# Tethered pipe inspection crawler with camera

**Who and why**
We inspect steel and iron mains that have been drained and made gas-free. We build and repair our own field equipment. Hired crawlers show the inside of a main, but they don't measure its wall. We need a crawler that does both in one run.

**What it must do**
- Work in bores of 450 to 500 mm, with joint steps and weld beads up to 6 mm.
- Travel 200 m at 8 m/min or faster, and climb 1:10 with all the tether out.
- Looking ahead, keep the lens within 25 mm of the pipe's axis in every bore.
- View each joint square-on all round. Blind arcs: 20° in all at most. One full turn of the view in 15 s or less.
- Hold two of our eddy-current cartridges (25 x 40 mm, 12 V) against the wall, one on each side. Each mount carries up to 1 kg.

**Limits**
- Mass: 32 kg at most, for two people to lower.
- Length: 700 mm at most with the tether plug on, for our launch chambers.
- IP68, in 5 m of water.

**Must fit our reels**
- Tether: 7 mm, 60 g/m, 48 V, 300 W at most, 8-way M20 x 1.5 plug.
- Recovery pull on the crawler: 2.2 kN.

**Service**
- Our depots adjust and change the running gear without opening any sealed space.
- Standard wear parts where possible.

**Volume and cost**
- 24 a year.
- Parts and made pieces: EUR 20,000 or less for each crawler, with little spent on tooling.

# The design

**1. The pull comes first**

At the limits, the crawler weighs 32 kg x 9.81 = 314 N and drags 12 kg of tether. With friction of 0.5 the tether takes 59 N. The 1:10 slope adds 31 N for the crawler and 12 N for the tether, so the ground must give 102 N. I allow 60 N more for the drag of the running gear and the wall shoes.

A light crawler grips worst. At 25 kg it needs 95 N. In a 500 mm bore the wall presses on the treads with 245 / cos 27° = 275 N, so friction must reach 0.35, or about 0.4 with the drag of the two wall shoes. Grip is the limit, not power.

**2. Two tracks, and only two shafts through the hull**

Six driven wheels would need six sealed axles. Two chain tracks need two, and they bridge joint gaps. The chain is 06B in stainless steel, 108 links a side, with bent lugs drilled to order and a rubber pad on every second link.

The tracks stand 204 mm apart. In a 450 mm bore each pad bears on its outer edge, 114.5 mm from the middle. Its steel plate stays 2 mm off the wall.

Stretch is taken up by sliding the whole track frame forward, away from the drive sprocket. From a new chain's position it has 11 mm of travel, which takes up about 21 mm of chain, more than two links. The frame's screws end in blind threads, so the hull stays shut.

**3. Motors below, boards above**

The boards need 284 mm of length, and the drives 262 mm. End to end they make 546 mm, but the upper bay is 398 mm long. The crawler would grow from 632 to about 780 mm, over the limit. So a 6 mm deck parts two bays, with the motors under it.

With its brake a motor is 181 mm long and won't lie across the 124 mm bay. Both lie lengthwise, and a bevel pair turns each drive outward.

**4. Track torque**

- Need: (102 + 60) / 2 N x 0.0365 m = 3.0 Nm a track.
- Given: 60 W at 3000 rpm is 0.19 Nm. Times 33 in the planetary head and 2 in the bevel pair, it makes 12.6 Nm, or about 8 Nm after losses. Current limiting holds the peak to 12 Nm.
- Speed: 3000 / 66 x 24 teeth x 9.525 mm = 10.4 m/min.
- Brake: friction in gearing and tracks may not hold the crawler on a slope, and shorted motor windings can only slow a slide. It could run back into someone in the launch chamber. So each motor has a spring-applied brake at its rear, which grips when the power goes. The 1:10 slope pulls with 31 + 12 = 43 N, or 0.8 Nm a track; the brake's 0.1 Nm holds 0.1 x 66 = 6.6 Nm.
- Shaft: at 12 Nm the chain pulls with 329 N, and the bevel teeth push with 12 / 0.023 = 520 N. Bending where the bevel wheel's 12 mm seat ends is about 520 x 14.5 / 170 = 44 MPa. Torsion in the keyed seats, taken as 9.5 mm round, is 71 MPa.
- Bearings: two 6002 stand only 13 mm apart. The inner one takes 520 x 36 / 13 = 1.4 kN from the teeth and, square to that, 329 x 30.5 / 13 = 0.8 kN from the chain: about 1.6 kN in all. Its rating is about 5.6 kN.

A 6000 bearing behind each pinion relieves the gearmotor of much of the bevel's side load. On each output shaft two O-rings hold grease between them, and a lip seal outside keeps grit away.

**5. A fixed lens height, ahead of the nose**

A lift would centre the lens exactly, but it adds a drive, a seal and cost. With the lens fixed 214 mm above the treads' floor line, it stands 18 mm above the axis in a 450 mm bore and 10 mm below it in 500. Both are within 25 mm.

The ball's centre overhangs the nose by 14 mm, so nothing but the two bumper pins crosses a square-on view. Each pin hides about 8°. They lead the ball by 2 mm and take the first knock.

**6. Turning the head without twisting wires**

The fork rotates endlessly through a 12-way slip ring. The drum pans 135° each way, and an 8-way slip ring in one trunnion carries its leads. A twisted loop would be cheaper, but the full drum leaves no length for it.

| Axis | Seal drag, at an assumed 0.2 N/mm | Motor x gears, before losses | Speed |
|---|---|---|---|
| Rotate | 2 x 79 mm x 0.2 x 12.5 mm = 0.4 Nm | 0.3 x 57/18 = 0.95 Nm | 30°/s |
| Pan | 2 x 38 mm x 0.2 x 6 mm = 0.09 Nm | 0.15 x 58/18 = 0.48 Nm | 30°/s |

Both gears sit in friction clutches, so a knock slips the head before it breaks teeth.

**7. Wall sensors on rockers**

A sensor on a straight slide would jam at a step. Here each one rides in an acetal shoe, 165 mm behind an upright pivot. A spring pushes the shoe out and so swings the blunt front in.

The shoe meets the wall at 3° of swing in a 450 mm bore and at 6° in 500. The stop is at 10°. The shoe tilts with the swing and touches with its rear edge, so the sensor's middle stands 1 to 2 mm further off. Apart from treads, soft feelers and the sprung shoe with its boom and skid, the tightest point is the lower link, about 7 mm off the wall. In reverse, a bent 10 mm skid leads the shoe over steps.

The spring gives about 7.3 N/mm. Compressed by 9.7 mm in a 450 mm bore and 8.1 mm in 500, on a lever of 28 mm against 185, it presses the shoe outward with about 11 and 9 N. A 1 kg load makes 9.8 N x 0.165 m = 1.6 Nm. The pin's bearings, 50 mm apart, take that as 32 N, only 0.3 MPa in their bores.

**8. Recovery and power**

An M10 eye takes the pull, not the plug: 2200 N / 58 mm² = 38 MPa. Its 17 mm of thread loads the hull's aluminium with about 8 MPa in shear, of some 200. Two track motors at 2.5 A and a full 36 W, 12 V supply draw 5.9 A with its losses, or about 285 W. The coils that hold the two brakes off take 5 W each, which makes 295 W. All this counts 48 V at the crawler. If the reel gives 48 V, even an all-copper tether (6.7 mm²) loses 13 V over 200 m at 6.1 A; That leaves 35 V, and the 12 V supply needs 36 V. I must ask the buyer which it is; if it is the reel, that supply and the motors must be chosen for a lower voltage. Motors towed with the power on feed current back, and a 10 ohm resistor on the deck burns it.

**9. Weight where it grips**

The nose is brass and weighs 4.1 kg. In aluminium it would weigh 1.3 kg, and the crawler would lose about a tenth of its grip. The rest of the structure is mostly aluminium 6061.

**How it is made**

- Hull, nose, top and bottom covers and brackets: milled from solid. At 24 a year a casting pattern doesn't pay. Inside corners are round, to suit the cutters.
- Hubs, lamp bodies, drum, probe parts and shafts: turned. The output shafts are of 420 stainless, hardened and ground under the seals.
- Track plates, tread plates and tray: laser-cut sheet.
- Chain guides: milled acetal. Their 5.2 mm rails run between the chain's inner plates, 5.72 mm apart.
- Treads: moulded rubber on steel plates. At 2592 a year they justify a small mould.
- Bought: gearmotors, bevel gears, chain, bearings, seals, slip rings, cameras, sockets.

**Order of assembly**

1. Fit motors and pinions to their bracket, and that into the lower bay.
2. Fit both side covers with their shafts and seals. Close the bottom.
3. Fit tray, boards, resistor and rear sockets. The motor leads rise through two ports in the deck.
4. Build the head on its pedestal and that on the top cover. Plug in its looped leads and close the cover.
5. Slide on the track units, tension and clamp them.
6. Add lamps, guard, nose and outriggers.
7. Purge, and charge to 0.5 bar, which balances 5 m of water.

For service, lamps and wall sensors unplug outside the hull. A track unit comes off after its outrigger, four mount screws and one shaft screw.

**Check against the brief**

| Target | Verdict |
|---|---|
| Bore 450 to 500 mm | Met: about 7 mm clear at the lower link |
| Steps of 6 mm | To be tested, also on worn treads: the lower link has only about 1 mm to spare, and must be slimmed if it touches |
| 8 m/min | 10.4 with 48 V at the crawler; open until the tether's drop is known |
| 200 m of tether, 1:10 | Torque met; grip to be tested, needs friction of about 0.4 |
| Lens within 25 mm of the axis | Met: 18 mm at worst |
| Blind arcs of 20° | Met: about 16° |
| Full turn in 15 s | Met: 12 s |
| Sensors on the wall, 1 kg each | Load met; readings through 5 mm of acetal and up to 2 mm of gap to be tested, once the buyer names the lift-off allowed |
| 32 kg | Estimated at 25 to 29 kg; to be weighed |
| 700 mm | Met: 632 mm |
| IP68 at 5 m | To be tested |
| 300 W | Open: about 295 W with the brakes' coils, so little is spare; the 2.5 A limit's scatter must be worked out, and the limit lowered to suit |
| 2.2 kN pull | Met by the hull; an M10 eye is rated for about 2.3 kN in a straight pull, so little is spare |
| Running gear serviced with the hull shut | Met |
| Standard wear parts | Met for bearings and seals; the chain's lugs are drilled to order, and treads, guides and wheels are made |
| Reel's plug | Met: 8-way M20 x 1.5 socket |
| EUR 20,000 | Not costed: quotes are needed before release; served by bought drives, fixed lens height and milling from solid |

**Weak spots, all still open**

- Greasy pipe may make the tracks slip. Ballast up to 32 kg would cut the friction needed from 0.35 to 102 / 352 = 0.29; what the mains offer is for the buyer to tell. On a 1:10 slope even a braked crawler slides back where friction is below about 0.13, so nobody may stand in front of the bore while it is up a slope. A bar across the bore must back this up, and isn't in the model yet.
- A dead crawler is towed out on locked tracks, which wears the treads. Even with friction of 1 they drag with only about 365 N, or 6.7 Nm a track. Wear over 200 m must be tested; if it is too much, the brakes need a release that works from the reel, as no hand reaches them in the main.
- A high step met in reverse uses up the rocker's swing and then shoves the crawler aside. In a 450 mm bore the shoe first gives way by about 15 mm, so 6 mm steps don't do this; whether higher ones occur is still to be asked.

design.py (build123d, millimetres) builds the pieces and their assembly, and ends with product, the parts list, where each made piece names the folder of its shop programs. Part 1 of 5:

FILE: design.py
"""Tethered pipe inspection crawler: two chain tracks, a rotate-and-pan ball camera, four lamps and two probe outriggers."""

from math import acos, atan2, cos, degrees, dist, hypot, pi, radians, sin, sqrt, tan

from build123d import *


# x runs to the right, y to the rear from the nose's crease, z up from the floor.
SIDES = (1, -1)
FIT = 0.04  # off the shaft of a sliding fit
PRESS = 0.01  # off a bearing's seat: M7, for an outer ring that turns and stands on a shoulder
BOND = 0.02  # onto a bearing's seat, for retaining compound
END_PLAY = 0.1  # of a pair of bearings in its housing
LEAD = 0.4  # lead-in chamfer
PITCH = {2: 0.4, 2.5: 0.45, 3: 0.5, 4: 0.7, 5: 0.8, 6: 1, 8: 1.25, 10: 1.5, 12: 1, 16: 1.5, 20: 1.5}
CLEAR = {2: 2.4, 2.5: 2.9, 3: 3.4, 4: 4.5, 5: 5.5, 6: 6.6}
GROOVE = {1.5: (2, 1.15), 2: (2.65, 1.5)}  # width and depth for an O-ring's cord
RUNNING_DEPTH = 1.3  # for a 1.5 cord on what turns: 13% squeeze
CUSHION_T, CUSHION_FITTED = 2, 1.6  # a soft pad or ring that takes up the scatter of a stack: 20% squeeze

# Nose
NOSE_W, NOSE_TOP, NOSE_CREASE, NOSE_RAKE = 149, 165, 101, 5
NOSE_KNEE, NOSE_CHIN, NOSE_SEAM = (27, 62), (56, 35), 0.8
NOSE_STEP = 72
NOSE_SCREW_X, NOSE_SCREWS = 31, ((145, 11), (81, 22))  # height, and y of the head's seat
PIN_X, PIN_UP, PIN_BASE, PIN_TIP, PIN_L, PIN_STUD = 56, 44, 22, 9, 65, 12

# Hull, with the boards above its deck and the motors below
HULL_W, HULL_FRONT, HULL_REAR, HULL_BOTTOM, HULL_TOP = 148, 32, 476, 43, 152
BAY_W, BAY_R, BAY_REAR, UPPER_FRONT, LOWER_FRONT = 124, 12, 458, 60, 72
DECK_UNDER, DECK_TOP = 112, 118
RIB_Y, RIB_H, MOUNT_Z = (185, 285), 9, (58, 104)
SIDE_POCKETS, SIDE_POCKET_Z, SIDE_POCKET_DEPTH = ((80, 168), (202, 268), (302, 378)), (58, 106), 7
SEAL_OUT, COVER_SCREW_X = 2.4, 69
TOP_T, BOTTOM_T, COVER_SPIGOT = 10, 5, 2
EAR_W, EAR_END = 166, 70
# No screw lies under the ball or a lamp: the top cover lifts off with all that stands on it
TOP_SCREWS = [(s * x, y) for s in SIDES for x, y in (*((COVER_SCREW_X, 80 + 64 * k) for k in range(7)), (19, 469))]
BOTTOM_SCREWS = [(s * x, y) for s in SIDES for x, y in ((22, 63), *((COVER_SCREW_X, 68 + 62 * k) for k in range(6)), (COVER_SCREW_X, 470), (22, 469))]
PORT_Z, PORT_X, TOW_Z = 135, 40, 90  # tether, rear camera, purge and relief valves, tow eye
PROBE_PORT, PANEL_THREAD, PANEL_FLANGE = (228, 128), 12, 4  # sockets for the probes' and lamps' leads
PORT_D, PORT_L, PORT_THREAD, PORT_STUD, PORT_COLLAR = 18, 40, 16, 10, (24, 8)  # a tube brings each probe's socket out through the track frame, where fingers reach its plug
LAMP_PLUG, PROBE_PLUG, COUPLING_D, COUPLING_L = (9, 16), (12, 24), 5, 6  # the plugs lock by an M5 x 0.5 thread
LAMP_PORTS = [(s * x, 174) for s in SIDES for x in (22, 44)]

# Track: chain ISO 606 06B-1 with a pad on every outer link
CHAIN_P, ROLLER_D, CHAIN_GAP, CHAIN_PIN_L, LINKS = 9.525, 6.35, 5.72, 13.5, 108
JOINING_PAD, JOINING_PIN, NUT_STRIP_T = 36, 8.2, 2  # this pad is screwed on over the joining link
TRACK_X, PAD_W, PAD_L, PAD_EDGE, PAD_HOLE = 102, 26, 18, 2.8, (6.5, 4.6)
PAD_SEAT, PAD_PLATE_T, PAD_H = 6, 1, 12  # above the pitch line
RIVETS = [(a * 4.75, b * 9.8) for a in SIDES for b in SIDES]
SMALL_TEETH, LARGE_TEETH, TOOTH_W, HUB_W = 12, 24, 5.2, 13
TOOTH_RELIEF, RELIEF_H = 1.2, 4.5  # ISO 606 side relief: 0.13 pitches off each side of the tip
SMALL_R, LARGE_R = (CHAIN_P / 2 / sin(pi / z) for z in (SMALL_TEETH, LARGE_TEETH))
FRONT_IDLER, FRONT_ROAD, TOP_IDLER_Y = (29, 115), (94, LARGE_R + PAD_H), 115
REAR_ROAD, DRIVE = (350, LARGE_R + PAD_H), (427, 82)
PLATE_GAP, PLATE_T, PLATE_RIM = 14, 3, 5  # the plates' edge lies that far inside the pitch line
PLATE_IN, PLATE_OUT = TRACK_X - PLATE_GAP / 2 - PLATE_T, TRACK_X + PLATE_GAP / 2 + PLATE_T
CONE_H, SMALL_CONE_D, LARGE_CONE_D, CONE_TIP_D = 8, 36, 66, 15
FRONT_TIE, TIE_BOSS_H, HUB_HOLE = (57, 88), 6, 13.3
# The whole frame slides forward on its mounts, away from the drive sprocket: its travel takes up 25 of chain, more than two links
TAKE_UP, JACK_L, BAR_W, CLAMP_T, MUD_WINDOW = (-2, 11), 40, 14, 10, (190, 270, 69, 93)
# A guide's ends along its run, its height, and the span of its bolts
RAMP_GUIDE, GROUND_GUIDE, UPPER_GUIDE = ((-16, 24), 32), ((-98, 98), 22, 130), ((-50, 50), 22, 70)
RAIL_W, RAIL_H, GUIDE_HOLE, UPPER_GUIDE_AT, RAMP_DOWEL, TOOTH_ROOM = TOOTH_W, 3, 13, 0.59, (55, 71), 4.2
SPACER_D = 10

# Track drive: 60 W gearmotor 33:1 with a brake at its rear, and bevel pair 2:1
MOTOR_X, MOTOR_D, MOTOR_L, MOTOR_PCD, MOTOR_FACE = 24, 42, 181, 35, 50
BEVEL_M, PINION_TEETH, WHEEL_TEETH, BEVEL_FACE, PINION_BACK, WHEEL_BACK = 1.5, 18, 36, 9, 32, 26
BRACKET_T, BRACKET_W, BRACKET_SCREW_X, BRACKET_DOWEL_X = MOTOR_FACE - PINION_BACK, 110, 49, 12
SIDE_COVER_D, SIDE_COVER_T, SIDE_BORE, SIDE_PCD = 78, 6, 58, 68
SHAFT_D, SEAT_D, KEY_W = 15, 12, 4
SEAL_LAND_D = SHAFT_D - 0.2  # the outer bearing passes over it without touching
SHAFT_IN, SHAFT_BEARINGS, SPROCKET_IN, SPROCKET_OUT = 33, (54, 67), 96, 116
CARRIER_D, CARRIER_T, CARRIER_PCD, CARRIER_RINGS, CARRIER_END = 54, 10, 43, (-1.5, 8.3), 15.5
KEYS = ((42, 14), (106, 16))  # middle and length
MOTOR_PILOT, MOTOR_SHAFT_D, MOTOR_SHAFT_L = 22, 10, 32
PINION_HUB_D, PINION_KEY_W, PINION_KEY, LOCK_WASHER_T = 15, 3, (24.5, 12), 1.8

# Camera head. Its centre overhangs nose, lamps and tracks, so that the lens sees a joint square-on all round; the pins' tips still lead it
BALL, BALL_R, BAND, SEAM = (0, -14, 214), 45, 28, 0.7
ROLL_ANGLE, PAN_ANGLE, PAN_LIMIT = 40, 28, 135
CHEEK_IN, CHEEK_REAR, CHEEK_PCD = BAND + SEAM, 64, 54
BEZEL_D, BEZEL_BORE, BEZEL_FRONT, BEZEL_SEAT = 40, 30, 40.3, 38.3
LED_ANGLE, LED_Z, LED_L, LED_W = 52, 11.7, 27.5, 19
LED_BOND = 0.6
LED_SEAT, LED_FLOOR, LED_LEDGE, LED_WIRE_Z, LED_WIRE_D = 37, 33, 1.5, 7, 6
# Inside the drum
LENS_WINDOW_D, LENS_WINDOW_T, LENS_APERTURE, BEZEL_THREAD = 32, 5, 26, 36
DRUM_BORE, DRUM_FLOOR, DRUM_BEARING, LID_THREAD, LID_D, LID_SEAT = 58, -13, 18.5, 60, 62, 23.5
TRUNNION_D, TRUNNION_T, STOP_R = 60, 2.5, 21
PAN_M, PAN_GEAR_TEETH, PAN_PINION_TEETH, PAN_GEAR_W, PAN_MOTOR_L = 0.5, 58, 18, 4, 28
PAN_CENTRES = PAN_M * (PAN_GEAR_TEETH + PAN_PINION_TEETH) / 2
PAN_SPRING_H, SHAFT_FLAT = 1.1, 0.5
CHASSIS_D, CHASSIS_PLAY, CHASSIS_T, PAN_PILOT, DRUM_POSTS, DRUM_POST_L = 57, 0.1, 2, 5, ((0, 24), (0, -24)), 24
PAN_SLIP_D, PAN_SLIP_L, PAN_SLIP_AT, PAN_SLIP_GRIP = 6.5, 11, 23.5, 28.5  # a slip ring in the wire trunnion takes the head's leads across the pan joint
PAN_ROTOR_D, PAN_ROTOR_FLATS, PAN_ROTOR_END, PAN_ROTOR_INSIDE = 4.5, 2.4, 20.5, 9
LEAD_GUIDE_D, LEAD_GUIDE_SEAT, LEAD_GUIDE_SLOT, HEAD_LEAD_D, HEAD_LEAD_BEND = 5.5, 8, 1.5, 1.4, 4.5
LEAD_GUIDE_JAW, LEAD_GUIDE_THROAT, LEAD_GUIDE_TOP = PAN_ROTOR_FLATS + 0.1, PAN_ROTOR_END - 1, PAN_SLIP_AT - 0.5
CAMERA_SCREWS, PAN_MOTOR_SCREWS = ((14, 7), (14, -7)), ((0, 5.5), (0, -5.5))
# Neck and pedestal, measured back from the ball's centre
NECK_D, NECK_FRONT, NECK_END, NECK_PORT, CHEEK_WAY = 88, 46, 142, 55, 36.8
BARREL_D, NECK_SHOULDER, NECK_BORE = 64, 86, 10
COIL_R, COIL_TURNS, COIL_EASE = 4.2, 4, 12  # the head's leads lie coiled in the neck's bore, with 80 to spare
CONNECTOR_D, CONNECTOR_L, CONNECTOR_AT = 4.5, 14, 101  # joins the leads of the two slip rings
CHEEK_SCREW_Y, CHEEK_DOWEL_Y, CHEEK_SCREW_SEAT, TRUNNION_SCREW_SEAT = 16, 26, 35, 32.2
NECK_BEARINGS, NECK_THREAD, CLUTCH_D, CLUTCH_END, ROLL_GEAR_AT, ROLL_GEAR_W = (98, 125), 135, 24, 149.5, 137, 5
NECK_LAND, NECK_SEAL_BORE, NECK_RING, LAND_RING, NECK_VENT, SLEEVE_D, SLEEVE_AT = 25, 25.2, 95.3, 90, 115, 11, (121, 129)
HOME_AT, HOME_D, HOME_L, HOME_TIP, MAGNET_D, MAGNET_T = (22, -16), 6, 30, 92, 6, 3  # a Hall switch finds the upright head
PEDESTAL_R, PEDESTAL_FRONT, PEDESTAL_FLOOR, PEDESTAL_REAR, PEDESTAL_ROOM = 38, 88, 132, 170, 27
FOOT_W, FOOT_T, FOOT_Z = 104, 10, HULL_TOP + TOP_T - BALL[2]
FOOT_SCREWS = [(s * 45, z) for s in SIDES for z in (98, 160)]
FOOT_PORTS, FOOT_PORT_D, FOOT_RING, FOOT_DOWELS = ((7, 103), (0, 156)), 15, 18, ((26, 122), (-26, 122))
CAP_SCREWS = [(s * x, y) for s in SIDES for x, y in ((17, 29), (33.5, -10), (33, -45))]
ROLL_M, ROLL_GEAR_TEETH, ROLL_PINION_TEETH, ROLL_MOTOR_L = 0.8, 57, 18, 38
ROLL_CENTRES = ROLL_M * (ROLL_GEAR_TEETH + ROLL_PINION_TEETH) / 2
LEAD_SLOT, LEAD_SLOT_D = (9.5, -37.5), 8  # beside the rotate motor: its lead slides along here to the foot's port
MOTOR_PLATE_T, MOTOR_PLATE_SCREWS, ROLL_MOTOR_SCREWS = 3, ((15, 15), (-15, 15)), ((7.5, 0), (-7.5, 0))
BRIDGE_POSTS, BRIDGE_POST_L, BRIDGE_T, SLIP_RING_SCREWS = ((20, -25), (-20, -25)), 18, 3, ((10, 0), (-10, 0))
BRIDGE_AT = PEDESTAL_FLOOR + MOTOR_PLATE_T + BRIDGE_POST_L

# Guard, measured from the centre of its arch
GUARD_AT = (0, 8, 217)
GUARD_FOOT = HULL_TOP + TOP_T - GUARD_AT[2]
GUARD_R, GUARD_T, GUARD_SLOPE, GUARD_FRONT, WING_REAR = 49, 4, 31.5, 38, 98
WING_L, TAB_BEND, TAB_R, TAB_L, KNOB_ON_TAB, KNOB_Z = 68, 20, 5, 14, 7, 47
ROOF_L, ROOF_REAR = 46, 152  # the roof over the pedestal
WEAR_L, WEAR_DEPTH, WEAR_SCREW = 21.5, 30, 13
KNOB_D, KNOB_L = 9.5, 15
UPRIGHT_OUT, UPRIGHT_T, UPRIGHT_HEAD_T, UPRIGHT_MID, UPRIGHT_L = 60, 8, 13, 107, 90
UPRIGHT_SCREWS, ROOF_SCREWS, ROOF_SCREW_AT = (-10, 10), (-34, 34), 36.5

# Lamps
LAMPS, LAMP_D, LAMP_L, LAMP_FACE, LAMP_APERTURE = ((56.5, 184.5), (83, 203)), 30, 40, 45, 23
LAMP_BRACKET_T, LAMP_BRACKET_IN, LAMP_RIDGE = 8, 37, (67, 212)
LAMP_BRACKET_SCREWS = (44, 77)
LAMP_BOARD_AT, LAMP_RIM, LAMP_JOINT, LAMP_THREAD, LAMP_STUD, LAMP_TAP = 22, 35.5, 29, 27, 16, 10
LAMP_FLOOR = LAMP_BOARD_AT - CUSHION_FITTED  # glass and reflector press the board onto a thermal pad on this floor
LAMP_STUD_D, LAMP_SOCKET_D, LAMP_FLANGE_D = 16, 8, 14  # the socket's flange shuts its O-ring into a recess in the stud's end

# Outriggers, measured from the pivot with x outward. Each is a rocker: as its front swings in, the shoe at its tail trails out on the wall
PIVOT, SWING, SWING_BACK, PIVOT_D = (136, 162, 131), 10, 3, 8
STEM_AT, STEM_D, STEM_FOOT, STEM_FLAT, STEM_SEAM, PROBE_Z = (28, -139), 20, 63, 6, 107.5, 81
PROBE_D, TUBE_D, PROBE_HEAD_L, PROBE_SCREWS = 36, 35, 14, [(a * 7, b * 7) for a in SIDES for b in SIDES]
BLOCK_W, BLOCK_FRONT, BLOCK_REAR, BLOCK_BOTTOM, BLOCK_H = 29, 13, 21, 109, 39
ARM_T, ARM_H, KNUCKLE_H, KNUCKLE_T = 11, 35, 20, 18
FITTING_H, FITTING_FRONT, FITTING_REAR, FITTING_WEB, FITTING_WINDOW = 34, -24, 50, 8, (-14.5, 3)
FITTING_OUT = (STEM_AT[0] - ARM_T / 2 + FITTING_FRONT * sin(radians(SWING))) / cos(radians(SWING))  # its corner ends the swing
FITTING_IN, FITTING_LIP, FITTING_BASE, FITTING_BOLTS, FITTING_SLOT_R = PLATE_OUT - PIVOT[0], 11, 6, (-3, 42), 4.5
STOP_BAR_T, STOP_BAR_H, STOP_BAR_STEP, STOP_BAR_SCREW_X, STOP_SCREW_X = 6, 14, (2, 11), -19.3, -11
REACH_SCREW_X, REACH_TURNS, STOP_L = 11.5, 4, 25  # this screw holds the shoe back, and is set to the pipe
SPRING_Y, SPRING_D, SPRING_WIRE, SPRING_COILS, SPRING_SEATS, SPRING_FREE = 28, 12, 1.6, 7, (-22, 0), 33
STRAP_T, STRAP_BOLT, CLIP_T, CLIP_REACH, PROBE_LEAD_D = 4, (28, -18), 0.6, 9, 4.5
CLIP_Y = (STRAP_BOLT[1], -100)
LINK_BOTTOM, LINK_H, LINK_T, LINK_FLAT = 59, 35, 20, 32.5
FEELER_X, FEELER_D, FEELER_STUD, FEELER_BEND, FEELER_R, FEELER_L = 20, 3, 6, 14, 6, 22
TONGUE_SCREWS, STEM_TOP = (-10, 10), 130
GLAND_THREAD, GLAND_STUD, GLAND_H, GLAND_WELL, FERRULE_L, CORE_D = 8, 6, 15, 15, 8, 2  # a gland on the stem, sunk in the block, grips and seals the probe's lead
LUG_R, LUG_H, LUG_BOLTS = 8, 14, (-16, 16)  # the lug under the pivot pin's lower end
BOOM_D, BOOM_BORE, SHOE_LEVER, SHOE_THREAD = 30, 22, 165, 27  # the shoe's lip is tightened against the boom's shoulder
WAIST_D, WAIST_W = 28, 6  # the link's screw bears in this groove of the boom
# In reverse a skid leads the shoe. It slopes away to a tip that stays 33 or more off the wall, so that a step meets a ramp and folds the outrigger
TAIL_D, TAIL_L, SKID_D, SKID_STUD, SKID_NUT_L = 20, 26, 10, 14, 14
SKID_SHANK, SKID_BEND, SKID_R, SKID_L, SKID_RISE = 17, 35, 20, 58, 30

# Boards: middle, size, and each keyed socket's place and ways
TRAY_FRONT, TRAY_REAR, TRAY_W, TRAY_T, POST_L, BOARD_T = 128, 412, 116, 2, 8, 1.6
TRAY_SCREWS = [(s * 53, y) for s in SIDES for y in (240, 345)]
BOARD_Z, LEAD_PORT_Y, LEAD_PORT_D = DECK_TOP + POST_L, 240, 20
CONTROLLER_AT, CONTROLLER_SIZE = (0, 178), (108, 92)
DRIVER_AT, DRIVER_SIZE = ((29, 288), (-29, 288)), (54, 66)
POWER_AT, POWER_SIZE, POWER_PIN_HOLE = (0, 369), (78, 76), 1.7
VIDEO_AT, VIDEO_SCREWS = (-36, 94), ((0, 25), (0, -25))
RESISTOR_AT, RESISTOR_SCREWS, RESISTOR_H = (28, 433), ((15, 0), (-15, 0)), 12  # the brake resistor gives its heat to the hull's deck
CONTROLLER_SOCKETS = {"head": (0, -37, 8, "GH"), "rotate": (28, -39, 6, "GH"), "home": (15, -39, 3, "GH"), "video": (-30, -39, 8, "XH"), "power": (0, 39, 6, "XH"),
                      "right driver": (29, 39, 8, "XH"), "left driver": (-29, 39, 8, "XH"), "right probe": (36, 24, 4, "GH"), "left probe": (-36, 24, 4, "GH"),
                      "lamp 1": (22, 8, 2, "XH"), "lamp 2": (44, 8, 2, "XH"), "lamp 3": (-22, 8, 2, "XH"), "lamp 4": (-44, 8, 2, "XH")}
DRIVER_SOCKETS = {"motor": (8, -17, 8, "XH"), "signals": (0, -27, 8, "XH"), "power": (0, 27, 2, "XH")}
POWER_SOCKETS = {"supply": (-6, 31, 2, "VH"), "tether": (12, 31, 4, "XH"), "controller": (0, -31, 6, "XH"), "right driver": (22, -31, 2, "XH"), "left driver": (-22, -31, 2, "XH"),
                 "brake": (24.5, 31, 2, "NV")}  # another pitch than the supply's, so that the two leads can't be swapped
# The head board's sockets lie on the lid's side, and open sideways at the angle given
HEAD_SOCKETS = {"supply": (0, 12, 3, "SH", 270), "signals": (0, -12, 4, "SH", 90), "motor": (-13, -18.5, 6, "SH", 90), "camera": (-13, 18.5, 5, "SH", 270),
                "led 1": (8, 19, 2, "SH", 0), "led 2": (18, 11.5, 2, "SH", 90), "led 3": (8, -19, 2, "SH", 0), "led 4": (18, -11.5, 2, "SH", 270)}
HEAD_BOARD_R, HEAD_BOARD_Z, MOTOR_NOTCH, LED_NOTCH_D, LAMP_BOARD_D, WINDOW_BOARD_T = 28, DRUM_FLOOR + CHASSIS_T + DRUM_POST_L, (-10, 11), 6, 21, 1
# JST sockets with their plugs: name, pitch, length beyond the end pins, width, height and amperes
SOCKET_KINDS = {"XH": ("Socket", 2.5, 4.9, 5.8, 10, 3), "GH": ("Latch socket", 1.25, 4.5, 4.25, 7.3, 1), "VH": ("Power socket", 3.96, 3.9, 8.5, 16.5, 10),
                "NV": ("Brake socket", 5, 5, 8.5, 17, 10), "SH": ("Small socket", 1, 3, 6, 3, 1)}


# ---------------------------------------------------------------- drawing helpers

def polar(r, angle):
    return r * cos(radians(angle)), r * sin(radians(angle))


def circle_of(count, d, start=0):
    return [polar(d / 2, start + 360 * k / count) for k in range(count)]


def corners(size, inset=4.5):
    return [(a * (size[0] / 2 - inset), b * (size[1] / 2 - inset)) for a in SIDES for b in SIDES]


def facing(origin, z_dir, x_dir=None):
    return Plane(origin, x_dir=x_dir, z_dir=z_dir)


def under(z):
    """A face that looks down; its y runs the other way."""
    return facing((0, 0, z), (0, 0, -1), (1, 0, 0))


def flipped(spots):
    return [(x, -y) for x, y in spots]


def outline(points, plane=Plane.XY):
    """A polygon. A third number rounds that corner; a negative one chamfers it."""
    with BuildSketch(plane) as shape:
        Polygon(*[p[:2] for p in points], align=None)
        for x, y, size in (p for p in points if len(p) > 2):
            corner = shape.vertices().sort_by_distance((x, y, 0))[0]
            fillet(corner, size) if size > 0 else chamfer(corner, -size)
    return shape.sketch


def oblong(x0, x1, y0, y1, r=0, plane=Plane.XY):
    return outline([(x, y, r)[:3 if r else 2] for x, y in ((x0, y0), (x1, y0), (x1, y1), (x0, y1))], plane)


def turn(*points, mode=Mode.ADD):
    """Revolves a half section of (diameter, z) points about z."""
    revolve(outline([(p[0] / 2, *p[1:]) for p in points], Plane.XZ), Axis.Z, mode=mode)


def rod(d, z0, z1, mode=Mode.ADD):
    with Locations((0, 0, (z0 + z1) / 2)):
        Cylinder(d / 2, abs(z1 - z0), mode=mode)


def hexagon(flats, z0, z1, mode=Mode.ADD):
    extrude(outline(circle_of(6, flats / cos(pi / 6)), Plane.XY.offset(z0)), z1 - z0, dir=(0, 0, 1), mode=mode)


def holes(face, spots, *steps, point=False, lead=0):
    """Stepped holes into a face. Each step is (diameter, depth), the widest first; a drill's point may end them."""
    section, depth = [(0, 0), (steps[0][0] / 2 + lead, 0)], lead
    for d, bottom in steps:
        section += [(d / 2, -depth), (d / 2, -bottom)]
        depth = bottom
    section.append((0, -depth - point * steps[-1][0] / 2 * tan(radians(20))))
    cutter = Solid.revolve(outline(list(dict.fromkeys(section)), Plane.XZ).face(), 360, Axis.Z)
    add([face.location * Pos(*spot) * cutter for spot in spots], mode=Mode.SUBTRACT)


def core(d, pitch=None):
    """The tap drill."""
    size = d - (pitch or PITCH[d])
    return round(size + 0.001, 2 if size < 3 else 1)


def tapped(face, spots, d, depth):
    """Blind threads, drilled three pitches deeper."""
    holes(face, spots, (d, depth), (core(d), depth + 3 * PITCH[d]), point=True)


def countersunk(face, spots, d, depth):
    """For ISO 10642 heads."""
    holes(face, spots, (CLEAR[d], depth), lead=(2.24 * d - CLEAR[d]) / 2)


def groove(face, spots, bore, cord):
    """A face groove for an O-ring."""
    width, depth = GROOVE[cord]
    with BuildSketch(face) as ring:
        with Locations(*spots):
            Circle((bore + cord + width) / 2)
            Circle((bore + cord - width) / 2, mode=Mode.SUBTRACT)
    extrude(ring.sketch, -depth, mode=Mode.SUBTRACT)


def port_recess(face, spot, d):
    """Round a threaded port, for an O-ring of that bore and a 1.5 cord."""
    width, depth = GROOVE[1.5]
    holes(face, [spot], (d + 2 * width, depth))


def ring_groove(d, z, cord, inside=False, running=False):
    """A groove for an O-ring that seals on diameter d, in the shaft or inside the bore."""
    width, depth = GROOVE[cord][0], RUNNING_DEPTH if running else GROOVE[cord][1]
    root, mouth = (d + 2 * depth, d - 1) if inside else (d - 2 * depth, d + 1)
    turn((root, z - width / 2), (mouth, z - width / 2), (mouth, z + width / 2), (root, z + width / 2), mode=Mode.SUBTRACT)


def tooth_flank(module, teeth, backlash):
    """Radius and half angle of an involute tooth at its root, foot, pitch circle and tip."""
    pitch, pressure = module * teeth / 2, radians(20)
    base, root = pitch * cos(pressure), pitch - 1.25 * module

    def half(r):
        angle = acos(min(1, base / r))
        return degrees((pi * module / 2 - backlash) / (2 * pitch) + tan(pressure) - pressure - tan(angle) + angle)

    return [(r, half(r)) for r in (root, max(base, root + 0.15 * module), pitch, pitch + module)]


def tooth(module, teeth, backlash):
    """One tooth on +x, sunk a little into the rim."""
    root, *flank = tooth_flank(module, teeth, backlash)
    with BuildSketch() as shape:
        with BuildLine():
            for s in SIDES:
                ThreePointArc(*[polar(r, s * a) for r, a in flank])
            Line(*[polar(flank[2][0], s * flank[2][1]) for s in SIDES])
            sunk = root[0] - 0.3 * module
            Polyline(polar(*flank[0]), polar(sunk, root[1]), polar(sunk, -root[1]), polar(flank[0][0], -flank[0][1]))
        make_face()
    return shape.face()


def spur_outline(module, teeth):
    one = tooth(module, teeth, 0.08 * module)
    with BuildSketch() as shape:
        Circle(module * (teeth / 2 - 1.25))
        with PolarLocations(0, teeth):
            add(one)
    return shape.sketch


def sprocket_outline(teeth):
    """ISO 606 teeth, with a roller seat on +x."""
    pitch_r, seat, step = CHAIN_P / 2 / sin(pi / teeth), ROLLER_D / 2 + 0.08, 360 / teeth
    a, b = Vector(pitch_r, 0), Vector(*polar(pitch_r, step))
    along, out = (b - a).normalized(), (a + b).normalized()
    rise = [along * -cos(radians(t)) * (CHAIN_P - seat) + out * sin(radians(t)) * (CHAIN_P - seat) + b for t in (0, 14, 28)]
    with BuildSketch() as shape:
        with BuildLine():
            for k in range(teeth):
                up = [p.rotate(Axis.Z, k * step) for p in rise]
                down = [Vector(p.X, -p.Y).rotate(Axis.Z, k * step) for p in rise]
                ThreePointArc(down[0], polar(pitch_r - seat, k * step), up[0])
                ThreePointArc(*up)
                ThreePointArc(*down)
                Line(up[2], down[2].rotate(Axis.Z, step))
        make_face()
    return shape.sketch


def sprocket_rim(teeth, over=1.5):
    """The half section of a sprocket's disc as (diameter, z), to that far past the tips. Its sides taper, and lead the chain's plates onto the teeth."""
    tip, z = CHAIN_P / 2 / tan(pi / teeth) + 3, TOOTH_W / 2
    half = [(0, z), (2 * (tip - RELIEF_H), z), (2 * (tip + over), z - TOOTH_RELIEF * (1 + over / RELIEF_H))]
    return half + [(d, -z) for d, z in half[::-1]]


# ---------------------------------------------------------------- the chain's way round its wheels

def wheels(top_z):
    return [(FRONT_IDLER, SMALL_R), (FRONT_ROAD, LARGE_R), (REAR_ROAD, LARGE_R), (DRIVE, LARGE_R), ((TOP_IDLER_Y, top_z), SMALL_R)]


def run_normal(a, b):
    """The outward direction of the straight run from wheel a to wheel b."""
    (p, r), (q, s) = a, b
    return (atan2(q[1] - p[1], q[0] - p[0]) - acos((r - s) / dist(p, q))) % (2 * pi)


def pitch_point(loop, way):
    """The point that far along the pitch line from the first pin, which lies on the front idler."""
    angle = pi - pi / SMALL_TEETH
    while True:
        for (centre, r), after in zip(loop, loop[1:] + loop[:1]):
            leave = run_normal((centre, r), after)
            arc, run = r * ((leave - angle) % (2 * pi)), sqrt(dist(centre, after[0]) ** 2 - (r - after[1]) ** 2)
            if way <= arc + run:
                angle, on = angle + min(way, arc) / r, max(0, way - arc)
                return centre[0] + r * cos(angle) - on * sin(angle), centre[1] + r * sin(angle) + on * cos(angle)
            way, angle = way - arc - run, leave


def chain_pins(top_z):
    loop, way = wheels(top_z), 0
    pins = [pitch_point(loop, 0)]
    for _ in range(LINKS):
        way += CHAIN_P
        for _ in range(4):
            way += CHAIN_P - dist(pins[-1], pitch_point(loop, way))
        pins.append(pitch_point(loop, way))
    return pins


def taut_height():
    """The height of the top idler at which a new chain closes."""
    low, high = 140, 160
    for _ in range(20):
        middle = (low + high) / 2
        pins = chain_pins(middle)
        low, high = (low, middle) if pins[-1][1] > pins[0][1] else (middle, high)
    return middle


TOP_IDLER = (TOP_IDLER_Y, taut_height())
WHEELS, PINS = wheels(TOP_IDLER[1]), chain_pins(TOP_IDLER[1])


def link_place(k):
    """Link k in the side view: x along the chain, y outward."""
    (x0, y0), (x1, y1) = PINS[k], PINS[k + 1]
    return Pos((x0 + x1) / 2, (y0 + y1) / 2) * Rot(0, 0, degrees(atan2(y0 - y1, x0 - x1)))


def wheel_phase(centre):
    x, y = min(PINS, key=lambda pin: dist(pin, centre))
    return degrees(atan2(y - centre[1], x - centre[0]))


def guide_place(a, b, share):
    """A guide under the run between two wheels: x along the chain, y outward from the rollers."""
    normal = run_normal(a, b)
    ends = [Vector(*centre) + Vector(cos(normal), sin(normal)) * (r - ROLLER_D / 2) for centre, r in (a, b)]
    return Pos(ends[0] + (ends[1] - ends[0]) * share) * Rot(0, 0, degrees(normal) - 90)


GUIDES = [guide_place(WHEELS[1], WHEELS[2], 0.5), guide_place(WHEELS[3], WHEELS[4], 1 - UPPER_GUIDE_AT), guide_place(WHEELS[0], WHEELS[1], 0.5)]
GUIDE_BOLTS = [tuple((guide * Pos(s * span / 2, -GUIDE_HOLE)).position)[:2] for guide, (*_, span) in zip(GUIDES, (GROUND_GUIDE, UPPER_GUIDE)) for s in SIDES]
FITTING_TIES = [(PIVOT[1] + y, PIVOT[2]) for y in FITTING_BOLTS]
LUG_TIES = [(PIVOT[1], PROBE_Z + z) for z in LUG_BOLTS]
TIES = [FRONT_TIE, *GUIDE_BOLTS, *FITTING_TIES]
MOUNTS = [(y, z) for y in RIB_Y for z in MOUNT_Z]


# ---------------------------------------------------------------- nose and hull

NOSE_FACET = facing((0, 0, NOSE_CREASE), (0, -cos(radians(NOSE_RAKE)), sin(radians(NOSE_RAKE))), (1, 0, 0))
CHIN_SLOPE = degrees(atan2(NOSE_CHIN[1] - NOSE_KNEE[1], NOSE_CHIN[0] - NOSE_KNEE[0]))
# The root and the lower lip of the seam, a V that runs across the nose under its knee
SEAM_ROOT, SEAM_LIP = ((NOSE_KNEE[0] + y, NOSE_KNEE[1] + z) for y, z in (polar(NOSE_SEAM / sqrt(2), CHIN_SLOPE + 45), polar(NOSE_SEAM, CHIN_SLOPE)))
BRACKET_Y = DRIVE[0] - MOTOR_FACE + BRACKET_T / 2


def make_nose():
    top = (NOSE_TOP - NOSE_CREASE) * tan(radians(NOSE_RAKE))
    with BuildPart() as nose:
        extrude(outline([(top, NOSE_TOP), (0, NOSE_CREASE), NOSE_KNEE, SEAM_ROOT, SEAM_LIP, NOSE_CHIN, (NOSE_CHIN[0] + 2, NOSE_CHIN[1]), (NOSE_CHIN[0] + 2, NOSE_STEP),
                         (HULL_FRONT, NOSE_STEP), (HULL_FRONT, NOSE_TOP)], Plane.YZ), NOSE_W / 2, both=True)
        for z, seat in NOSE_SCREWS:
            holes(Plane.XZ, [(s * NOSE_SCREW_X, z) for s in SIDES], (11, seat), (CLEAR[6], HULL_FRONT))
        tapped(NOSE_FACET, [(s * PIN_X, PIN_UP) for s in SIDES], 8, PIN_STUD + 2)
    return nose.part


def make_nose_pin():
    with BuildPart() as pin:
        turn((0, -PIN_STUD), (8, -PIN_STUD, -0.8), (8, -2.5), (6.2, -2.5), (6.2, 0), (PIN_BASE, 0), (PIN_BASE, 2), (PIN_TIP + 1, 22), (PIN_TIP, PIN_L, -0.8), (0, PIN_L))
        holes(Plane.YZ.offset(10), [(0, 26)], (3, 20))  # for a tommy bar
    return pin.part


def bay(front, out=0, plane=Plane.XY):
    """The mouth of a bay, or a line that far outside it."""
    return oblong(-BAY_W / 2 - out, BAY_W / 2 + out, front - out, BAY_REAR + out, BAY_R + out, plane)


def motor_bay():
    """Ribs in its walls take the track bolts and the tow eye."""
    x = BAY_W / 2
    half = [(x, LOWER_FRONT, BAY_R)]
    for y in RIB_Y:
        half += [(x, y - 24, BAY_R), (x - RIB_H, y - 9, 8), (x - RIB_H, y + 9, 8), (x, y + 24, BAY_R)]
    half += [(x, BAY_REAR, BAY_R), (26, BAY_REAR, BAY_R), (10, BAY_REAR - 11, 8)]
    return outline(half + [(-x, y, r) for x, y, r in half[::-1]], Plane.XY.offset(HULL_BOTTOM))


def make_hull():
    """Milled from one billet."""
    front, rear, chin = Plane.XZ.offset(-HULL_FRONT), facing((0, HULL_REAR, 0), (0, 1, 0), (-1, 0, 0)), NOSE_CHIN[0] + 2.2
    with BuildPart() as hull:
        extrude(outline([(HULL_FRONT, HULL_TOP), (HULL_FRONT, NOSE_STEP + 0.2), (chin, NOSE_STEP + 0.2), (chin, HULL_BOTTOM),
                         (HULL_REAR, HULL_BOTTOM), (HULL_REAR, HULL_TOP)], Plane.YZ), HULL_W / 2, both=True)
        extrude(bay(UPPER_FRONT, 0, Plane.XY.offset(DECK_TOP)), HULL_TOP - DECK_TOP, mode=Mode.SUBTRACT)
        extrude(motor_bay(), DECK_UNDER - HULL_BOTTOM, mode=Mode.SUBTRACT)
        tapped(Plane.XY.offset(HULL_TOP), TOP_SCREWS, 4, 7)
        tapped(under(HULL_BOTTOM), flipped(BOTTOM_SCREWS), 4, 8)
        tapped(front, [(s * NOSE_SCREW_X, z) for s in SIDES for z, _ in NOSE_SCREWS], 6, 16)
        deck, thick = Plane.XY.offset(DECK_TOP), DECK_TOP - DECK_UNDER
        holes(deck, [(s * MOTOR_X, LEAD_PORT_Y) for s in SIDES], (LEAD_PORT_D, thick))
        holes(deck, [(s * BRACKET_SCREW_X, BRACKET_Y) for s in SIDES], (CLEAR[5], thick))
        holes(deck, [(s * BRACKET_DOWEL_X, BRACKET_Y) for s in SIDES], (5.02, thick))
        tapped(deck, TRAY_SCREWS + [(VIDEO_AT[0] + x, VIDEO_AT[1] + y) for x, y in VIDEO_SCREWS], 3, thick + 1)
        holes(deck, [(RESISTOR_AT[0] + x, RESISTOR_AT[1] + y) for x, y in RESISTOR_SCREWS], (4, thick))
        for s in SIDES:
            side, wall = facing((s * HULL_W / 2, 0, 0), (s, 0, 0), (0, s, 0)), (HULL_W - BAY_W) / 2
            holes(side, [(s * DRIVE[0], DRIVE[1])], (SIDE_BORE, wall + 4), lead=1)
            tapped(side, [(s * DRIVE[0] + x, DRIVE[1] + y) for x, y in circle_of(6, SIDE_PCD)], 4, 7)
            tapped(side, [(s * y, z) for y, z in MOUNTS], 6, 11)
            holes(side, [(s * PROBE_PORT[0], PROBE_PORT[1])], (PORT_THREAD, wall))
            port_recess(side, (s * PROBE_PORT[0], PROBE_PORT[1]), PORT_THREAD)
            for y0, y1 in SIDE_POCKETS:
                extrude(oblong(s * y0, s * y1, *SIDE_POCKET_Z, BAY_R, side), -SIDE_POCKET_DEPTH, mode=Mode.SUBTRACT)
        for x, z, d in ((0, PORT_Z, 20), (PORT_X, PORT_Z, 16), (-PORT_X, PORT_Z, 8), (-PORT_X, TOW_Z, 8)):
            holes(rear, [(x, z)], (d, HULL_REAR - BAY_REAR))
        tapped(rear, [(0, TOW_Z)], 10, 19)
    return hull.part


def cord_groove(front, z, way):
    """The groove of a cover's seal, in its face at z."""
    width, depth = GROOVE[2]
    with BuildSketch(Plane.XY.offset(z)) as band:
        add(bay(front, SEAL_OUT + width / 2))
        add(bay(front, SEAL_OUT - width / 2), mode=Mode.SUBTRACT)
    extrude(band.sketch, way * depth, mode=Mode.SUBTRACT)


def on_cover(spots):
    """Places on the pedestal's foot, seen on the top cover."""
    return [(-x, BALL[1] + z) for x, z in spots]


def make_top_cover():
    half = [(EAR_W / 2, HULL_FRONT, -1.5), (EAR_W / 2, EAR_END, 4), (HULL_W / 2, EAR_END + 12, 12), (HULL_W / 2, HULL_REAR, 1.5)]
    top = Plane.XY.offset(TOP_T)
    with BuildPart() as cover:
        extrude(outline(half + [(-x, y, r) for x, y, r in half[::-1]]), TOP_T)
        extrude(bay(UPPER_FRONT, -0.15), -COVER_SPIGOT)
        extrude(oblong(-57, 57, 202, BAY_REAR - 5, BAY_R, Plane.XY.offset(-COVER_SPIGOT)), COVER_SPIGOT + TOP_T - 4, mode=Mode.SUBTRACT)
        cord_groove(UPPER_FRONT, 0, 1)
        holes(top, TOP_SCREWS, (CLEAR[4], TOP_T))
        tapped(top, on_cover(FOOT_SCREWS), 4, 7)
        holes(top, on_cover(FOOT_PORTS), (FOOT_PORT_D, TOP_T + COVER_SPIGOT))
        holes(top, on_cover(FOOT_DOWELS), (2.98, 5), (2.8, 6), point=True)
        holes(top, LAMP_PORTS, (PANEL_THREAD, TOP_T + COVER_SPIGOT))
        holes(under(0), [(s * x, -LAMP_FACE - LAMP_BRACKET_T / 2) for s in SIDES for x in LAMP_BRACKET_SCREWS], (7.5, 4.5), (CLEAR[4], TOP_T))
    return cover.part


def make_bottom_cover():
    with BuildPart() as cover:
        extrude(oblong(-HULL_W / 2, HULL_W / 2, NOSE_CHIN[0] + 2.4, HULL_REAR, 1.5), -BOTTOM_T)
        for y0, y1 in ((LOWER_FRONT + 0.15, RIB_Y[0] - 26), (RIB_Y[1] + 26, BAY_REAR - 13)):  # two pads locate it in the bay
            extrude(oblong(-BAY_W / 2 + 0.15, BAY_W / 2 - 0.15, y0, y1, BAY_R), COVER_SPIGOT)
            extrude(oblong(-BAY_W / 2 + 4, BAY_W / 2 - 4, y0 + 4, y1 - 4, BAY_R, Plane.XY.offset(COVER_SPIGOT)), -COVER_SPIGOT - 1, mode=Mode.SUBTRACT)
        cord_groove(LOWER_FRONT, 0, -1)
        holes(Plane.XY, BOTTOM_SCREWS, (CLEAR[4], BOTTOM_T))
    return cover.part


def make_port_tube():
    """z = 0 is the hull's side."""
    (collar_d, collar_l), bore, relief = PORT_COLLAR, core(PANEL_THREAD), PORT_THREAD - 1.4
    with BuildPart() as tube:
        turn((bore, -PORT_STUD), (PORT_THREAD, -PORT_STUD, -0.6), (PORT_THREAD, -2), (relief, -2), (relief, 0), (collar_d, 0), (collar_d, collar_l, -LEAD), (PORT_D, collar_l),
             (PORT_D, PORT_L, -LEAD), (PANEL_THREAD, PORT_L), (PANEL_THREAD, PORT_L - 10), (bore, PORT_L - 10))
        holes(Plane.YZ.offset(collar_d / 2), [(0, collar_l / 2)], (4, 3), point=True)  # for a hook spanner
    return tube.part


def board_posts():
    boards = [(CONTROLLER_AT, CONTROLLER_SIZE), *((at, DRIVER_SIZE) for at in DRIVER_AT), (POWER_AT, POWER_SIZE)]
    return [(at[0] + x, at[1] + y) for at, size in boards for x, y in corners(size)]


def make_tray():
    top = Plane.XY.offset(TRAY_T)
    with BuildPart() as tray:
        extrude(oblong(-TRAY_W / 2, TRAY_W / 2, TRAY_FRONT, TRAY_REAR, 5), TRAY_T)
        holes(top, board_posts(), (4.2, TRAY_T))
        holes(top, TRAY_SCREWS, (CLEAR[3], TRAY_T))
        holes(top, [(s * MOTOR_X, LEAD_PORT_Y) for s in SIDES], (LEAD_PORT_D + 4, TRAY_T))
        holes(top, [(s * BRACKET_SCREW_X, BRACKET_Y) for s in SIDES], (11, TRAY_T))
    return tray.part


# ---------------------------------------------------------------- track drives

def make_motor_bracket():
    top = DECK_UNDER - DRIVE[1]
    with BuildPart() as bracket:
        extrude(outline([(BRACKET_W / 2, top), (-BRACKET_W / 2, top), (-BRACKET_W / 2, -25, 20), (BRACKET_W / 2, -25, 20)]), BRACKET_T)
        for s in SIDES:
            holes(under(0), [(s * MOTOR_X, 0)], (26 - PRESS, 8), (MOTOR_PILOT, BRACKET_T), lead=LEAD)
            holes(under(0), [(s * MOTOR_X + x, y) for x, y in circle_of(4, MOTOR_PCD, 45)], (CLEAR[4], BRACKET_T))
        edge = facing((0, top, BRACKET_T / 2), (0, 1, 0), (1, 0, 0))
        tapped(edge, [(s * BRACKET_SCREW_X, 0) for s in SIDES], 5, 11)
        holes(edge, [(s * BRACKET_DOWEL_X, 0) for s in SIDES], (4.98, 7), (4.8, 8), point=True)
    return bracket.part


def make_side_cover():
    """Holds both 6002 bearings; z = 0 is the hull's side."""
    floor = SHAFT_BEARINGS[0] - HULL_W / 2
    with BuildPart() as cover:
        turn((26, floor - 2), (42, floor - 2, -1), (42, -8), (SIDE_BORE - FIT, -8, -0.8), (SIDE_BORE - FIT, 0), (SIDE_COVER_D, 0, -LEAD),
             (SIDE_COVER_D, SIDE_COVER_T, -0.8), (32, SIDE_COVER_T, -0.6), (32, floor), (26, floor))
        ring_groove(SIDE_BORE, -4, 2)
        top = Plane.XY.offset(SIDE_COVER_T)
        holes(top, circle_of(6, SIDE_PCD), (CLEAR[4], SIDE_COVER_T))
        tapped(top, circle_of(4, CARRIER_PCD, 45), 4, 8)
    return cover.part

def make_seal_carrier():
    """Two O-rings with grease between them, and a lip seal outside; z = 0 is the side cover's face."""
    nose, bore = SHAFT_BEARINGS[1] + 9 + END_PLAY - HULL_W / 2 - SIDE_COVER_T, SEAL_LAND_D + 0.2
    with BuildPart() as carrier:
        turn((bore, nose + 0.5), (26, nose + 0.5), (26, nose), (32 - FIT, nose, -0.3), (32 - FIT, 0), (CARRIER_D, 0, -LEAD), (CARRIER_D, CARRIER_T, -LEAD),
             (32, CARRIER_T), (32, CARRIER_END, -0.8), (24, CARRIER_END, -LEAD), (24, CARRIER_END - 5), (bore, CARRIER_END - 5))
        ring_groove(32, -1.8, 1.5)
        for z in CARRIER_RINGS:
            ring_groove(SEAL_LAND_D, z, 1.5, inside=True, running=True)
        rod(SEAL_LAND_D + 2.3, 2, 6, Mode.SUBTRACT)
        holes(Plane.XY.offset(CARRIER_T), circle_of(4, CARRIER_PCD, 45), (7.5, 4.5), (CLEAR[4], CARRIER_T))
        for s in SIDES:
            port = facing((0, s * CARRIER_D / 2, CARRIER_T / 2), (0, s, 0))
            holes(port, [(0, 0)], (6, 8.2), (core(6), 11.2), point=True)
            holes(port, [(0, 0)], (2, CARRIER_D / 2 - 7))
    return carrier.part


def key_outline(middle, length, plane, width=KEY_W):
    with BuildSketch(plane) as slot:
        with Locations((middle, 0)):
            SlotOverall(length, width)
    return slot.sketch


KEY_FLOOR = facing((SEAT_D / 2 - 2.5, 0, 0), (1, 0, 0), (0, 0, 1))  # DIN 6885 A 4 x 4


def make_output_shaft():
    """z is the distance from the hull's middle. Hardened and ground where the seals run."""
    seat, journal, inner, outer = SEAT_D - 0.02, SHAFT_D + 0.01, SHAFT_IN + 0.5, SPROCKET_OUT - 0.5  # journals k5
    collar = (SHAFT_BEARINGS[0] + 9, SHAFT_BEARINGS[1])
    with BuildPart() as shaft:
        turn((0, inner), (seat, inner, -LEAD), (seat, MOTOR_X + WHEEL_BACK), (journal, MOTOR_X + WHEEL_BACK, -LEAD), (journal, collar[0]), (19, collar[0]),
             (19, collar[1]), (journal, collar[1]), (journal, collar[1] + 9), (SEAL_LAND_D, collar[1] + 9.5), (SEAL_LAND_D, SPROCKET_IN, -LEAD),
             (seat, SPROCKET_IN), (seat, outer, -LEAD), (0, outer))
        for middle, length in KEYS:
            extrude(key_outline(middle, length, KEY_FLOOR), 4, mode=Mode.SUBTRACT)
        for face in (under(inner), Plane.XY.offset(outer)):
            tapped(face, [(0, 0)], 5, 10)
    return shaft.part


def make_shaft_cap():
    with BuildPart() as cap:
        turn((CLEAR[5], 0), (20, 0, -0.3), (20, 3, -1.2), (CLEAR[5], 3))
    return cap.part


def keyway(z0, z1, width=KEY_W, to=SEAT_D / 2 + 1.8):
    extrude(oblong(0, to, -width / 2, width / 2, 0, Plane.XY.offset(z0)), z1 - z0, mode=Mode.SUBTRACT)


def toothed_disc(teeth):
    extrude(sprocket_outline(teeth), TOOTH_W / 2, both=True)
    turn(*sprocket_rim(teeth), mode=Mode.INTERSECT)
    if teeth == LARGE_TEETH:  # open, to let grit through
        holes(Plane.XY.offset(TOOTH_W / 2), circle_of(6, 46), (12, TOOTH_W))


def make_drive_sprocket():
    z0, z1 = SPROCKET_IN - TRACK_X, SPROCKET_OUT - TRACK_X
    with BuildPart() as sprocket:
        toothed_disc(LARGE_TEETH)
        turn((0, z0), (26, z0, -LEAD), (26, z1, -LEAD), (0, z1))
        holes(Plane.XY.offset(z1), [(0, 0)], (SEAT_D, z1 - z0), lead=LEAD)
        keyway(z0, z1)
    return sprocket.part


# ---------------------------------------------------------------- track units

def idler(teeth):
    """Runs on two 6900 bearings, one each side of a shoulder."""
    z, seat = HUB_W / 2, 22 - PRESS
    with BuildPart() as wheel:
        toothed_disc(teeth)
        rod(26, -z, z)
        turn((0, -z), (22.6, -z), (seat, 0.3 - z), (seat, -0.5), (19.5, -0.5), (19.5, 0.5), (seat, 0.5), (seat, z - 0.3), (22.6, z), (0, z), mode=Mode.SUBTRACT)
    return wheel.part


def make_idler():
    return idler(SMALL_TEETH)


def make_road_wheel():
    return idler(LARGE_TEETH)


def hub(*outside):
    """Its spigot carries one bearing and meets its twin's in the middle; z = 0 is the plate's outer face."""
    shoulder, end = HUB_W / 2 - PLATE_GAP / 2 - PLATE_T, -PLATE_GAP / 2 - PLATE_T
    with BuildPart() as piece:
        turn((6.2, end), (10, end, -0.3), (10, shoulder), (13, shoulder), (13, 0), *outside, (6.2, CONE_H))
    return piece.part


def make_small_cone():
    return hub((SMALL_CONE_D, 0), (SMALL_CONE_D, 1.5), (CONE_TIP_D, CONE_H))


def make_large_cone():
    return hub((LARGE_CONE_D, 0), (LARGE_CONE_D, 1.5), (CONE_TIP_D, CONE_H))


def make_jack_block():
    """Spaces the plates behind the pivot's lug, and takes the jack screw's push."""
    with BuildPart() as block:
        extrude(oblong(-BAR_W / 2, BAR_W / 2, LUG_BOLTS[0] - 7, LUG_BOLTS[1] + 7, 2), PLATE_GAP)
        holes(Plane.XY.offset(PLATE_GAP), [(0, z) for z in LUG_BOLTS], (CLEAR[6], PLATE_GAP))
    return block.part


def make_clamp_bar():
    """Clamps the inner plate's slots to the hull's spacers; the front one carries the jack screw."""
    span = MOUNT_Z[1] - MOUNT_Z[0]
    with BuildPart() as bar:
        extrude(oblong(-BAR_W / 2, BAR_W / 2, -span / 2 - 6, span / 2 + 6, 4), CLAMP_T)
        holes(Plane.XY.offset(CLAMP_T), [(0, s * span / 2) for s in SIDES], (CLEAR[6], CLAMP_T))
        holes(Plane.YZ.offset(BAR_W / 2), [(0, CLAMP_T / 2)], (5, BAR_W))
    return bar.part


def track_plate(shaft_slot, mount_slot):
    """Drawn in the side view. The chain's pins, its joining link and the pads' rivets all pass outside its edge."""
    rim = [(centre, r - PLATE_RIM) for centre, r in WHEELS]
    normals = [degrees(run_normal(a, b)) for a, b in zip(rim, rim[1:] + rim[:1])]
    with BuildPart() as plate:
        with BuildSketch():
            with BuildLine():
                for k, (centre, r) in enumerate(rim):
                    arrive, (after, r_after) = normals[k - 1], rim[(k + 1) % len(rim)]
                    arc = CenterArc(centre, r, arrive, (normals[k] - arrive) % 360)
                    Line(arc @ 1, Vector(*after) + Vector(*polar(r_after, normals[k])))
            make_face()
            for spots, width in (([DRIVE], shaft_slot), (MOUNTS, mount_slot), ([PROBE_PORT], PORT_D + 1)):  # all that stands on the hull passes through slots
                with Locations(*((y + sum(TAKE_UP) / 2, z) for y, z in spots)):
                    SlotCenterToCenter(TAKE_UP[1] - TAKE_UP[0], width, mode=Mode.SUBTRACT)
            add(oblong(*MUD_WINDOW, 8), mode=Mode.SUBTRACT)  # lets mud out and a key to the jack screw
        extrude(amount=PLATE_T)
        for spots, d in (([FRONT_IDLER, TOP_IDLER, FRONT_ROAD, REAR_ROAD], HUB_HOLE), (TIES + LUG_TIES, CLEAR[6]), ([RAMP_DOWEL], 5.2)):
            holes(Plane.XY.offset(PLATE_T), spots, (d, PLATE_T))
    return plate.part


def make_inner_plate():
    return track_plate(32.4, CLEAR[6])


def make_outer_plate():
    return track_plate(28, 12)


def sleeve(d, bore, length):
    with BuildPart() as piece:
        turn((bore, 0), (d, 0, -0.3), (d, length, -0.3), (bore, length))
    return piece.part


def make_frame_spacer():
    return sleeve(SPACER_D, 6.2, PLATE_GAP)


def make_track_spacer():
    return sleeve(16, CLEAR[6], PLATE_IN - HULL_W / 2)


def make_tie_boss():
    return sleeve(12, 6.2, TIE_BOSS_H)


def guide_body(ends, high, between=()):
    """The rollers run on its rail, at y = 0. Its ends are hollowed round the teeth of the two wheels that it lies between."""
    x0, x1 = ends
    with BuildSketch() as body:
        add(oblong(x0, x1, -high, -RAIL_H))
        for s, (_, r) in zip(SIDES, between):
            run = sqrt(dist(between[0][0], between[1][0]) ** 2 - (between[0][1] - between[1][1]) ** 2)
            with Locations((s * run / 2, ROLLER_D / 2 - r)):
                Circle(r + TOOTH_ROOM, mode=Mode.SUBTRACT)
    extrude(body.sketch, PLATE_GAP / 2 - 0.1, both=True)
    extrude(outline([(x0 + 1, -RAIL_H), (x1 - 1, -RAIL_H), (x1 - 7, 0, 10), (x0 + 7, 0, 10)]), RAIL_W / 2, both=True)


def bolted_guide(ends, high, span, between=()):
    with BuildPart() as guide:
        guide_body(ends, high, between)
        holes(Plane.XY.offset(PLATE_GAP / 2), [(s * span / 2, -GUIDE_HOLE) for s in SIDES], (SPACER_D + 0.1, PLATE_GAP))
    return guide.part


def make_chain_guide():
    """Under the upper run."""
    return bolted_guide(*UPPER_GUIDE)


def make_ground_guide():
    """From road wheel to road wheel."""
    return bolted_guide(*GROUND_GUIDE, WHEELS[1:3])


def make_ramp_guide():
    """Backs the run that meets every step. It sits on the front tie and a dowel."""
    with BuildPart() as guide:
        guide_body(*RAMP_GUIDE, WHEELS[:2])
        for spot, d in ((FRONT_TIE, SPACER_D + 0.1), (RAMP_DOWEL, 4.97)):
            holes(Plane.XY.offset(PLATE_GAP / 2), [tuple((GUIDES[2].inverse() * Pos(*spot)).position)[:2]], (d, PLATE_GAP))
    return guide.part


def make_pad_plate():
    """x along the chain, z outward."""
    with BuildPart() as plate:
        extrude(oblong(-PAD_L / 2, PAD_L / 2, -PAD_W / 2, PAD_W / 2, 1.5), PAD_PLATE_T)
        holes(Plane.XY.offset(PAD_PLATE_T), RIVETS, (2.1, PAD_PLATE_T))
    return plate.part


def make_nut_strip():
    """Takes two of the screwed pad's screws under the joining link's lug."""
    with BuildPart() as strip:
        extrude(oblong(-7.5, 7.5, -2.5, 2.5, 1), NUT_STRIP_T)
        holes(Plane.XY.offset(NUT_STRIP_T), [(x, 0) for x, _ in RIVETS[::2]], (2, NUT_STRIP_T))
    return strip.part


def make_pad():
    """Crowned rubber, vulcanised on its plate. Its edge is thick enough to keep the plate off a sloping wall."""
    z0, crown, half_l, half_w = PAD_PLATE_T, PAD_H - PAD_SEAT, PAD_L / 2 - 0.6, PAD_W / 2 - 0.3
    with BuildPart() as pad:
        with BuildSketch(Plane.YZ):
            with BuildLine():
                Polyline((half_w - 0.2, z0 + PAD_EDGE), (half_w, z0), (-half_w, z0), (0.2 - half_w, z0 + PAD_EDGE))
                ThreePointArc((0.2 - half_w, z0 + PAD_EDGE), (0, crown), (half_w - 0.2, z0 + PAD_EDGE))
            make_face()
        extrude(amount=half_l, both=True)
        extrude(outline([(-half_l, z0), (half_l, z0), (half_l - 2, crown + 0.5), (2 - half_l, crown + 0.5)], Plane.XZ), PAD_W, both=True, mode=Mode.INTERSECT)
        with BuildSketch():
            SlotOverall(*PAD_HOLE, rotation=90)
            for x, y in RIVETS:
                with Locations((x, y + 2 * y / abs(y))):
                    SlotCenterToCenter(4, 4, rotation=90)
        extrude(amount=crown, mode=Mode.SUBTRACT)
    return pad.part


# ---------------------------------------------------------------- camera drum: z is the pan axis, x the line of sight

LED_FACES = [facing((0, 0, z * LED_Z), (*polar(1, a * LED_ANGLE), 0), (*polar(z, a * LED_ANGLE + 90), 0)) for a in SIDES for z in SIDES]
WINDOW_SEAT = BEZEL_SEAT - LENS_WINDOW_T


def oval(inset, plane=Plane.XY):
    """The four-centred oval of an LED window, or a line that far inside it."""
    a, b, end = LED_L / 2, LED_W / 2, 7.5
    side = ((a - end) ** 2 + b * b - end * end) / (2 * (b - end))
    turn_at = degrees(atan2(side - b, a - end))
    with BuildSketch(plane) as shape:
        with BuildLine():
            for s, start in ((1, 0), (-1, 180)):
                CenterArc((s * (a - end), 0), end - inset, start - turn_at, 2 * turn_at)
                CenterArc((0, s * (b - side)), side - inset, start + turn_at, 180 - 2 * turn_at)
        make_face()
    return shape.sketch


def trunnion_seat(way):
    """The 6800 bearing's seat and the seal's groove in the drum's wall or lid."""
    shoulder = DRUM_BEARING + 5
    section = [(0, DRUM_BEARING), (19.6, DRUM_BEARING), (19 + BOND, DRUM_BEARING + 0.3), (19 + BOND, shoulder), (15, shoulder), (15, shoulder + 0.4),
               (12.2, shoulder + 0.4), (12.2, BAND - 0.3), (12.8, BAND), (0, BAND)]
    turn(*[(d, way * z) for d, z in section], mode=Mode.SUBTRACT)
    ring_groove(12, way * (BAND - 2.1), 1.5, inside=True, running=True)
